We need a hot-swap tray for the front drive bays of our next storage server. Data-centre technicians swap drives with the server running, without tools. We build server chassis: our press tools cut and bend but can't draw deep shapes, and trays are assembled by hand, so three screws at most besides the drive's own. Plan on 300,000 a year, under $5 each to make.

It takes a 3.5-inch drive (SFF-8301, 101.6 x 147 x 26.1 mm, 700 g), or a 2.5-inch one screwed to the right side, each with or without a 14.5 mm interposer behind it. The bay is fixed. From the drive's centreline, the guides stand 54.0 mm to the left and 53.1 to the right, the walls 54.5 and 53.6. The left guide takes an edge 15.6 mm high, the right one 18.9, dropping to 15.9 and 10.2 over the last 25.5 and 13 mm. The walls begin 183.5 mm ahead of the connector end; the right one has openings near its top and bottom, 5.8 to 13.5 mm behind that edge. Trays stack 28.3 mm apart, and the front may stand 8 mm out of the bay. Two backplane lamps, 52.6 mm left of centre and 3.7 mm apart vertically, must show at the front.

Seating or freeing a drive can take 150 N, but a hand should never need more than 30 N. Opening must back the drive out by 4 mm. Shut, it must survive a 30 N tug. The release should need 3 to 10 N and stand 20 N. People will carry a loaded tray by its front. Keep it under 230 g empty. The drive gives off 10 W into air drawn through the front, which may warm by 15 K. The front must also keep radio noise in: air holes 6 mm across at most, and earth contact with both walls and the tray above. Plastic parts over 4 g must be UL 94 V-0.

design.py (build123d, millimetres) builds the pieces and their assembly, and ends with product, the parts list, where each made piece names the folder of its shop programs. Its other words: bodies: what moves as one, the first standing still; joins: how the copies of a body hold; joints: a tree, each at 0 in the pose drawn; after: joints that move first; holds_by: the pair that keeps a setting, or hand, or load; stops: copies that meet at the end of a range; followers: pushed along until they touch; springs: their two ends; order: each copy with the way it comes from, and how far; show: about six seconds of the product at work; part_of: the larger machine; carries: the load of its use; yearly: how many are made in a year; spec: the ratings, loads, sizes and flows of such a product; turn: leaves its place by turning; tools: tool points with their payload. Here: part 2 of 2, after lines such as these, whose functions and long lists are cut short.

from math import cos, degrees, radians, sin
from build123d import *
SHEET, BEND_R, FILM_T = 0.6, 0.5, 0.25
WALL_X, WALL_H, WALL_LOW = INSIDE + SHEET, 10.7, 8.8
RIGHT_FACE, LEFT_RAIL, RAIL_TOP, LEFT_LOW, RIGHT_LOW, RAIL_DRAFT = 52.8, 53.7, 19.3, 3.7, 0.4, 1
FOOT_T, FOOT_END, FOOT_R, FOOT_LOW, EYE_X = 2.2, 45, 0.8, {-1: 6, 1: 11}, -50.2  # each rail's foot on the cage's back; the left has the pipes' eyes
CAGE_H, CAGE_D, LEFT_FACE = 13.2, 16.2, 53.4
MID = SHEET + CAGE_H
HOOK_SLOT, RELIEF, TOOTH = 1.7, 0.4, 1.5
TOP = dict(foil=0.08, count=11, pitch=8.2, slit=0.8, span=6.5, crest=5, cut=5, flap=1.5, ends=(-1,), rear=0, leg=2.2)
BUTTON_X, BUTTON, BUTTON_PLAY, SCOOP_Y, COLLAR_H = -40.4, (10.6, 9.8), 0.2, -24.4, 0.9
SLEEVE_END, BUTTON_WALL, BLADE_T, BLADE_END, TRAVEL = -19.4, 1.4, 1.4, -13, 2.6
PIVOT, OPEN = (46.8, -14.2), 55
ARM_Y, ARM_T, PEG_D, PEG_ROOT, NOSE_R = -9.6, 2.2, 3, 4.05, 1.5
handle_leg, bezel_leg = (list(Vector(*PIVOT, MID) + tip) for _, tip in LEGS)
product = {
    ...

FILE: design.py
    "springs": [
        {"copy": "Catch spring-1", "from": ["frame", [BUTTON_X, -SHEET, MID]], "to": ["catch", [BUTTON_X, ARM_Y, MID]]},
        {"copy": "Handle spring-1", "from": ["frame", bezel_leg], "to": ["handle", handle_leg]},
    ],

    "order": [
        {"put": ["Pan-1"]},
        # each pipe is threaded through its eye aslant, then swung into its groove
        {"group": "left rail", "steps": [{"put": ["Left rail-1"]}, *[
            {"put": [pipe], "turn": {"at": [-WALL_X, FOOT_T / 2, MID], "axis": [0, 0, -1], "angle": 8}, "path": [[0, 11, 0], [2.4, 18, 0], [10, 0, 0]]}
            for pipe in ("Upper light pipe-1", "Lower light pipe-1")]]},
        {"put": ["@left rail"], "from": [-1, 0, 0], "travel": 15},
        {"put": ["Right rail-1"], "from": [1, 0, 0], "travel": 15},
        {"put": ["Rivet-1", "Rivet-2"], "from": [-1, 0, 0], "travel": 10},
        {"put": ["Rivet-3", "Rivet-4"], "from": [1, 0, 0], "travel": 10},
        # each shield is slid on from the rear, then pressed until its front hooks spring over the flange's edge
        {"group": "cage", "steps": [{"put": ["Cage-1"]}, *[
            {"put": [shield], "turn": {"at": [x, -HOOK_SLOT, z], "axis": axis, "angle": 5}, "path": [[0, TOP["leg"] + 1, 0], way]} for shield, x, z, axis, way in (
                ("Top shield-1", 0, MID + CAGE_H, [-1, 0, 0], [0, 0, 10]),
                ("Side shield-1", -LEFT_FACE, MID, [0, 0, -1], [-10, 0, 0]),
                ("Side shield-2", RIGHT_FACE, MID, [0, 0, 1], [10, 0, 0]))]]},
        # the cage goes over the pipes' ends onto the rails' studs, which place it for the welds
        {"put": ["@cage"], "path": [[0, -2.2, 0], [1.4, -7, 0], [0, -20, 0]]},
        {"put": ["Floor film-1"], "path": [[0, 2, 0], [0, 0, 30]]},
        {"group": "front", "steps": [
            {"put": ["Bezel-1"]},
            {"put": ["Handle spring-1"], "from": [0, -1, 0], "travel": 20},
            {"put": ["Handle-1"], "from": [0, -1, 0], "travel": 25},
            {"put": ["Pivot pin-1"], "from": [0, 0, 1], "travel": 30},
            {"put": ["Button-1"], "from": [0, 1, 0], "travel": 30},
            {"put": ["Catch-1"], "path": [[-1.6, 0, 0], [0, 25, 0]]},
            {"put": ["Catch pin-1"], "from": [0, 0, 1], "travel": 30},
            {"put": ["Catch spring-1"], "from": [0, 1, 0], "travel": 15}]},
        {"put": ["@front"], "from": [0, -1, 0], "travel": 35},
        {"put": ["Bezel screw-1", "Bezel screw-2"], "from": [0, 1, 0], "travel": 15},
    ],
    "show": [
        {"move": {"button": TRAVEL}, "seconds": 0.8},
        {"move": {"handle": OPEN}, "seconds": 1.2},
        {"move": {"button": 0}, "seconds": 0.8},
        {"move": {"handle": 6}, "seconds": 1.5},
        {"move": {"handle": 0}, "seconds": 1.5},
    ],
    "carries": [{"on": ["Pan-1"], "newtons": 7}],  # the drive, which hangs on four screws through the pan's walls and the rails
    "spec": {
        "size": [111.5, 190.5, 30], "grams": 200,
        "loads": [{"joint": "handle", "newtons": 30}, {"joint": "button", "newtons": 20}],
        "mates": [["Pan-1", "drive 3.5 bay"]],
        "swap": {"pull": [0, -1, 0], "grip": "Handle-1", "release": "button", "tools": False},
        "air": {"in": [0, -1, 0], "watts": 10, "rise": 15},  # the drive's heat
    },
}
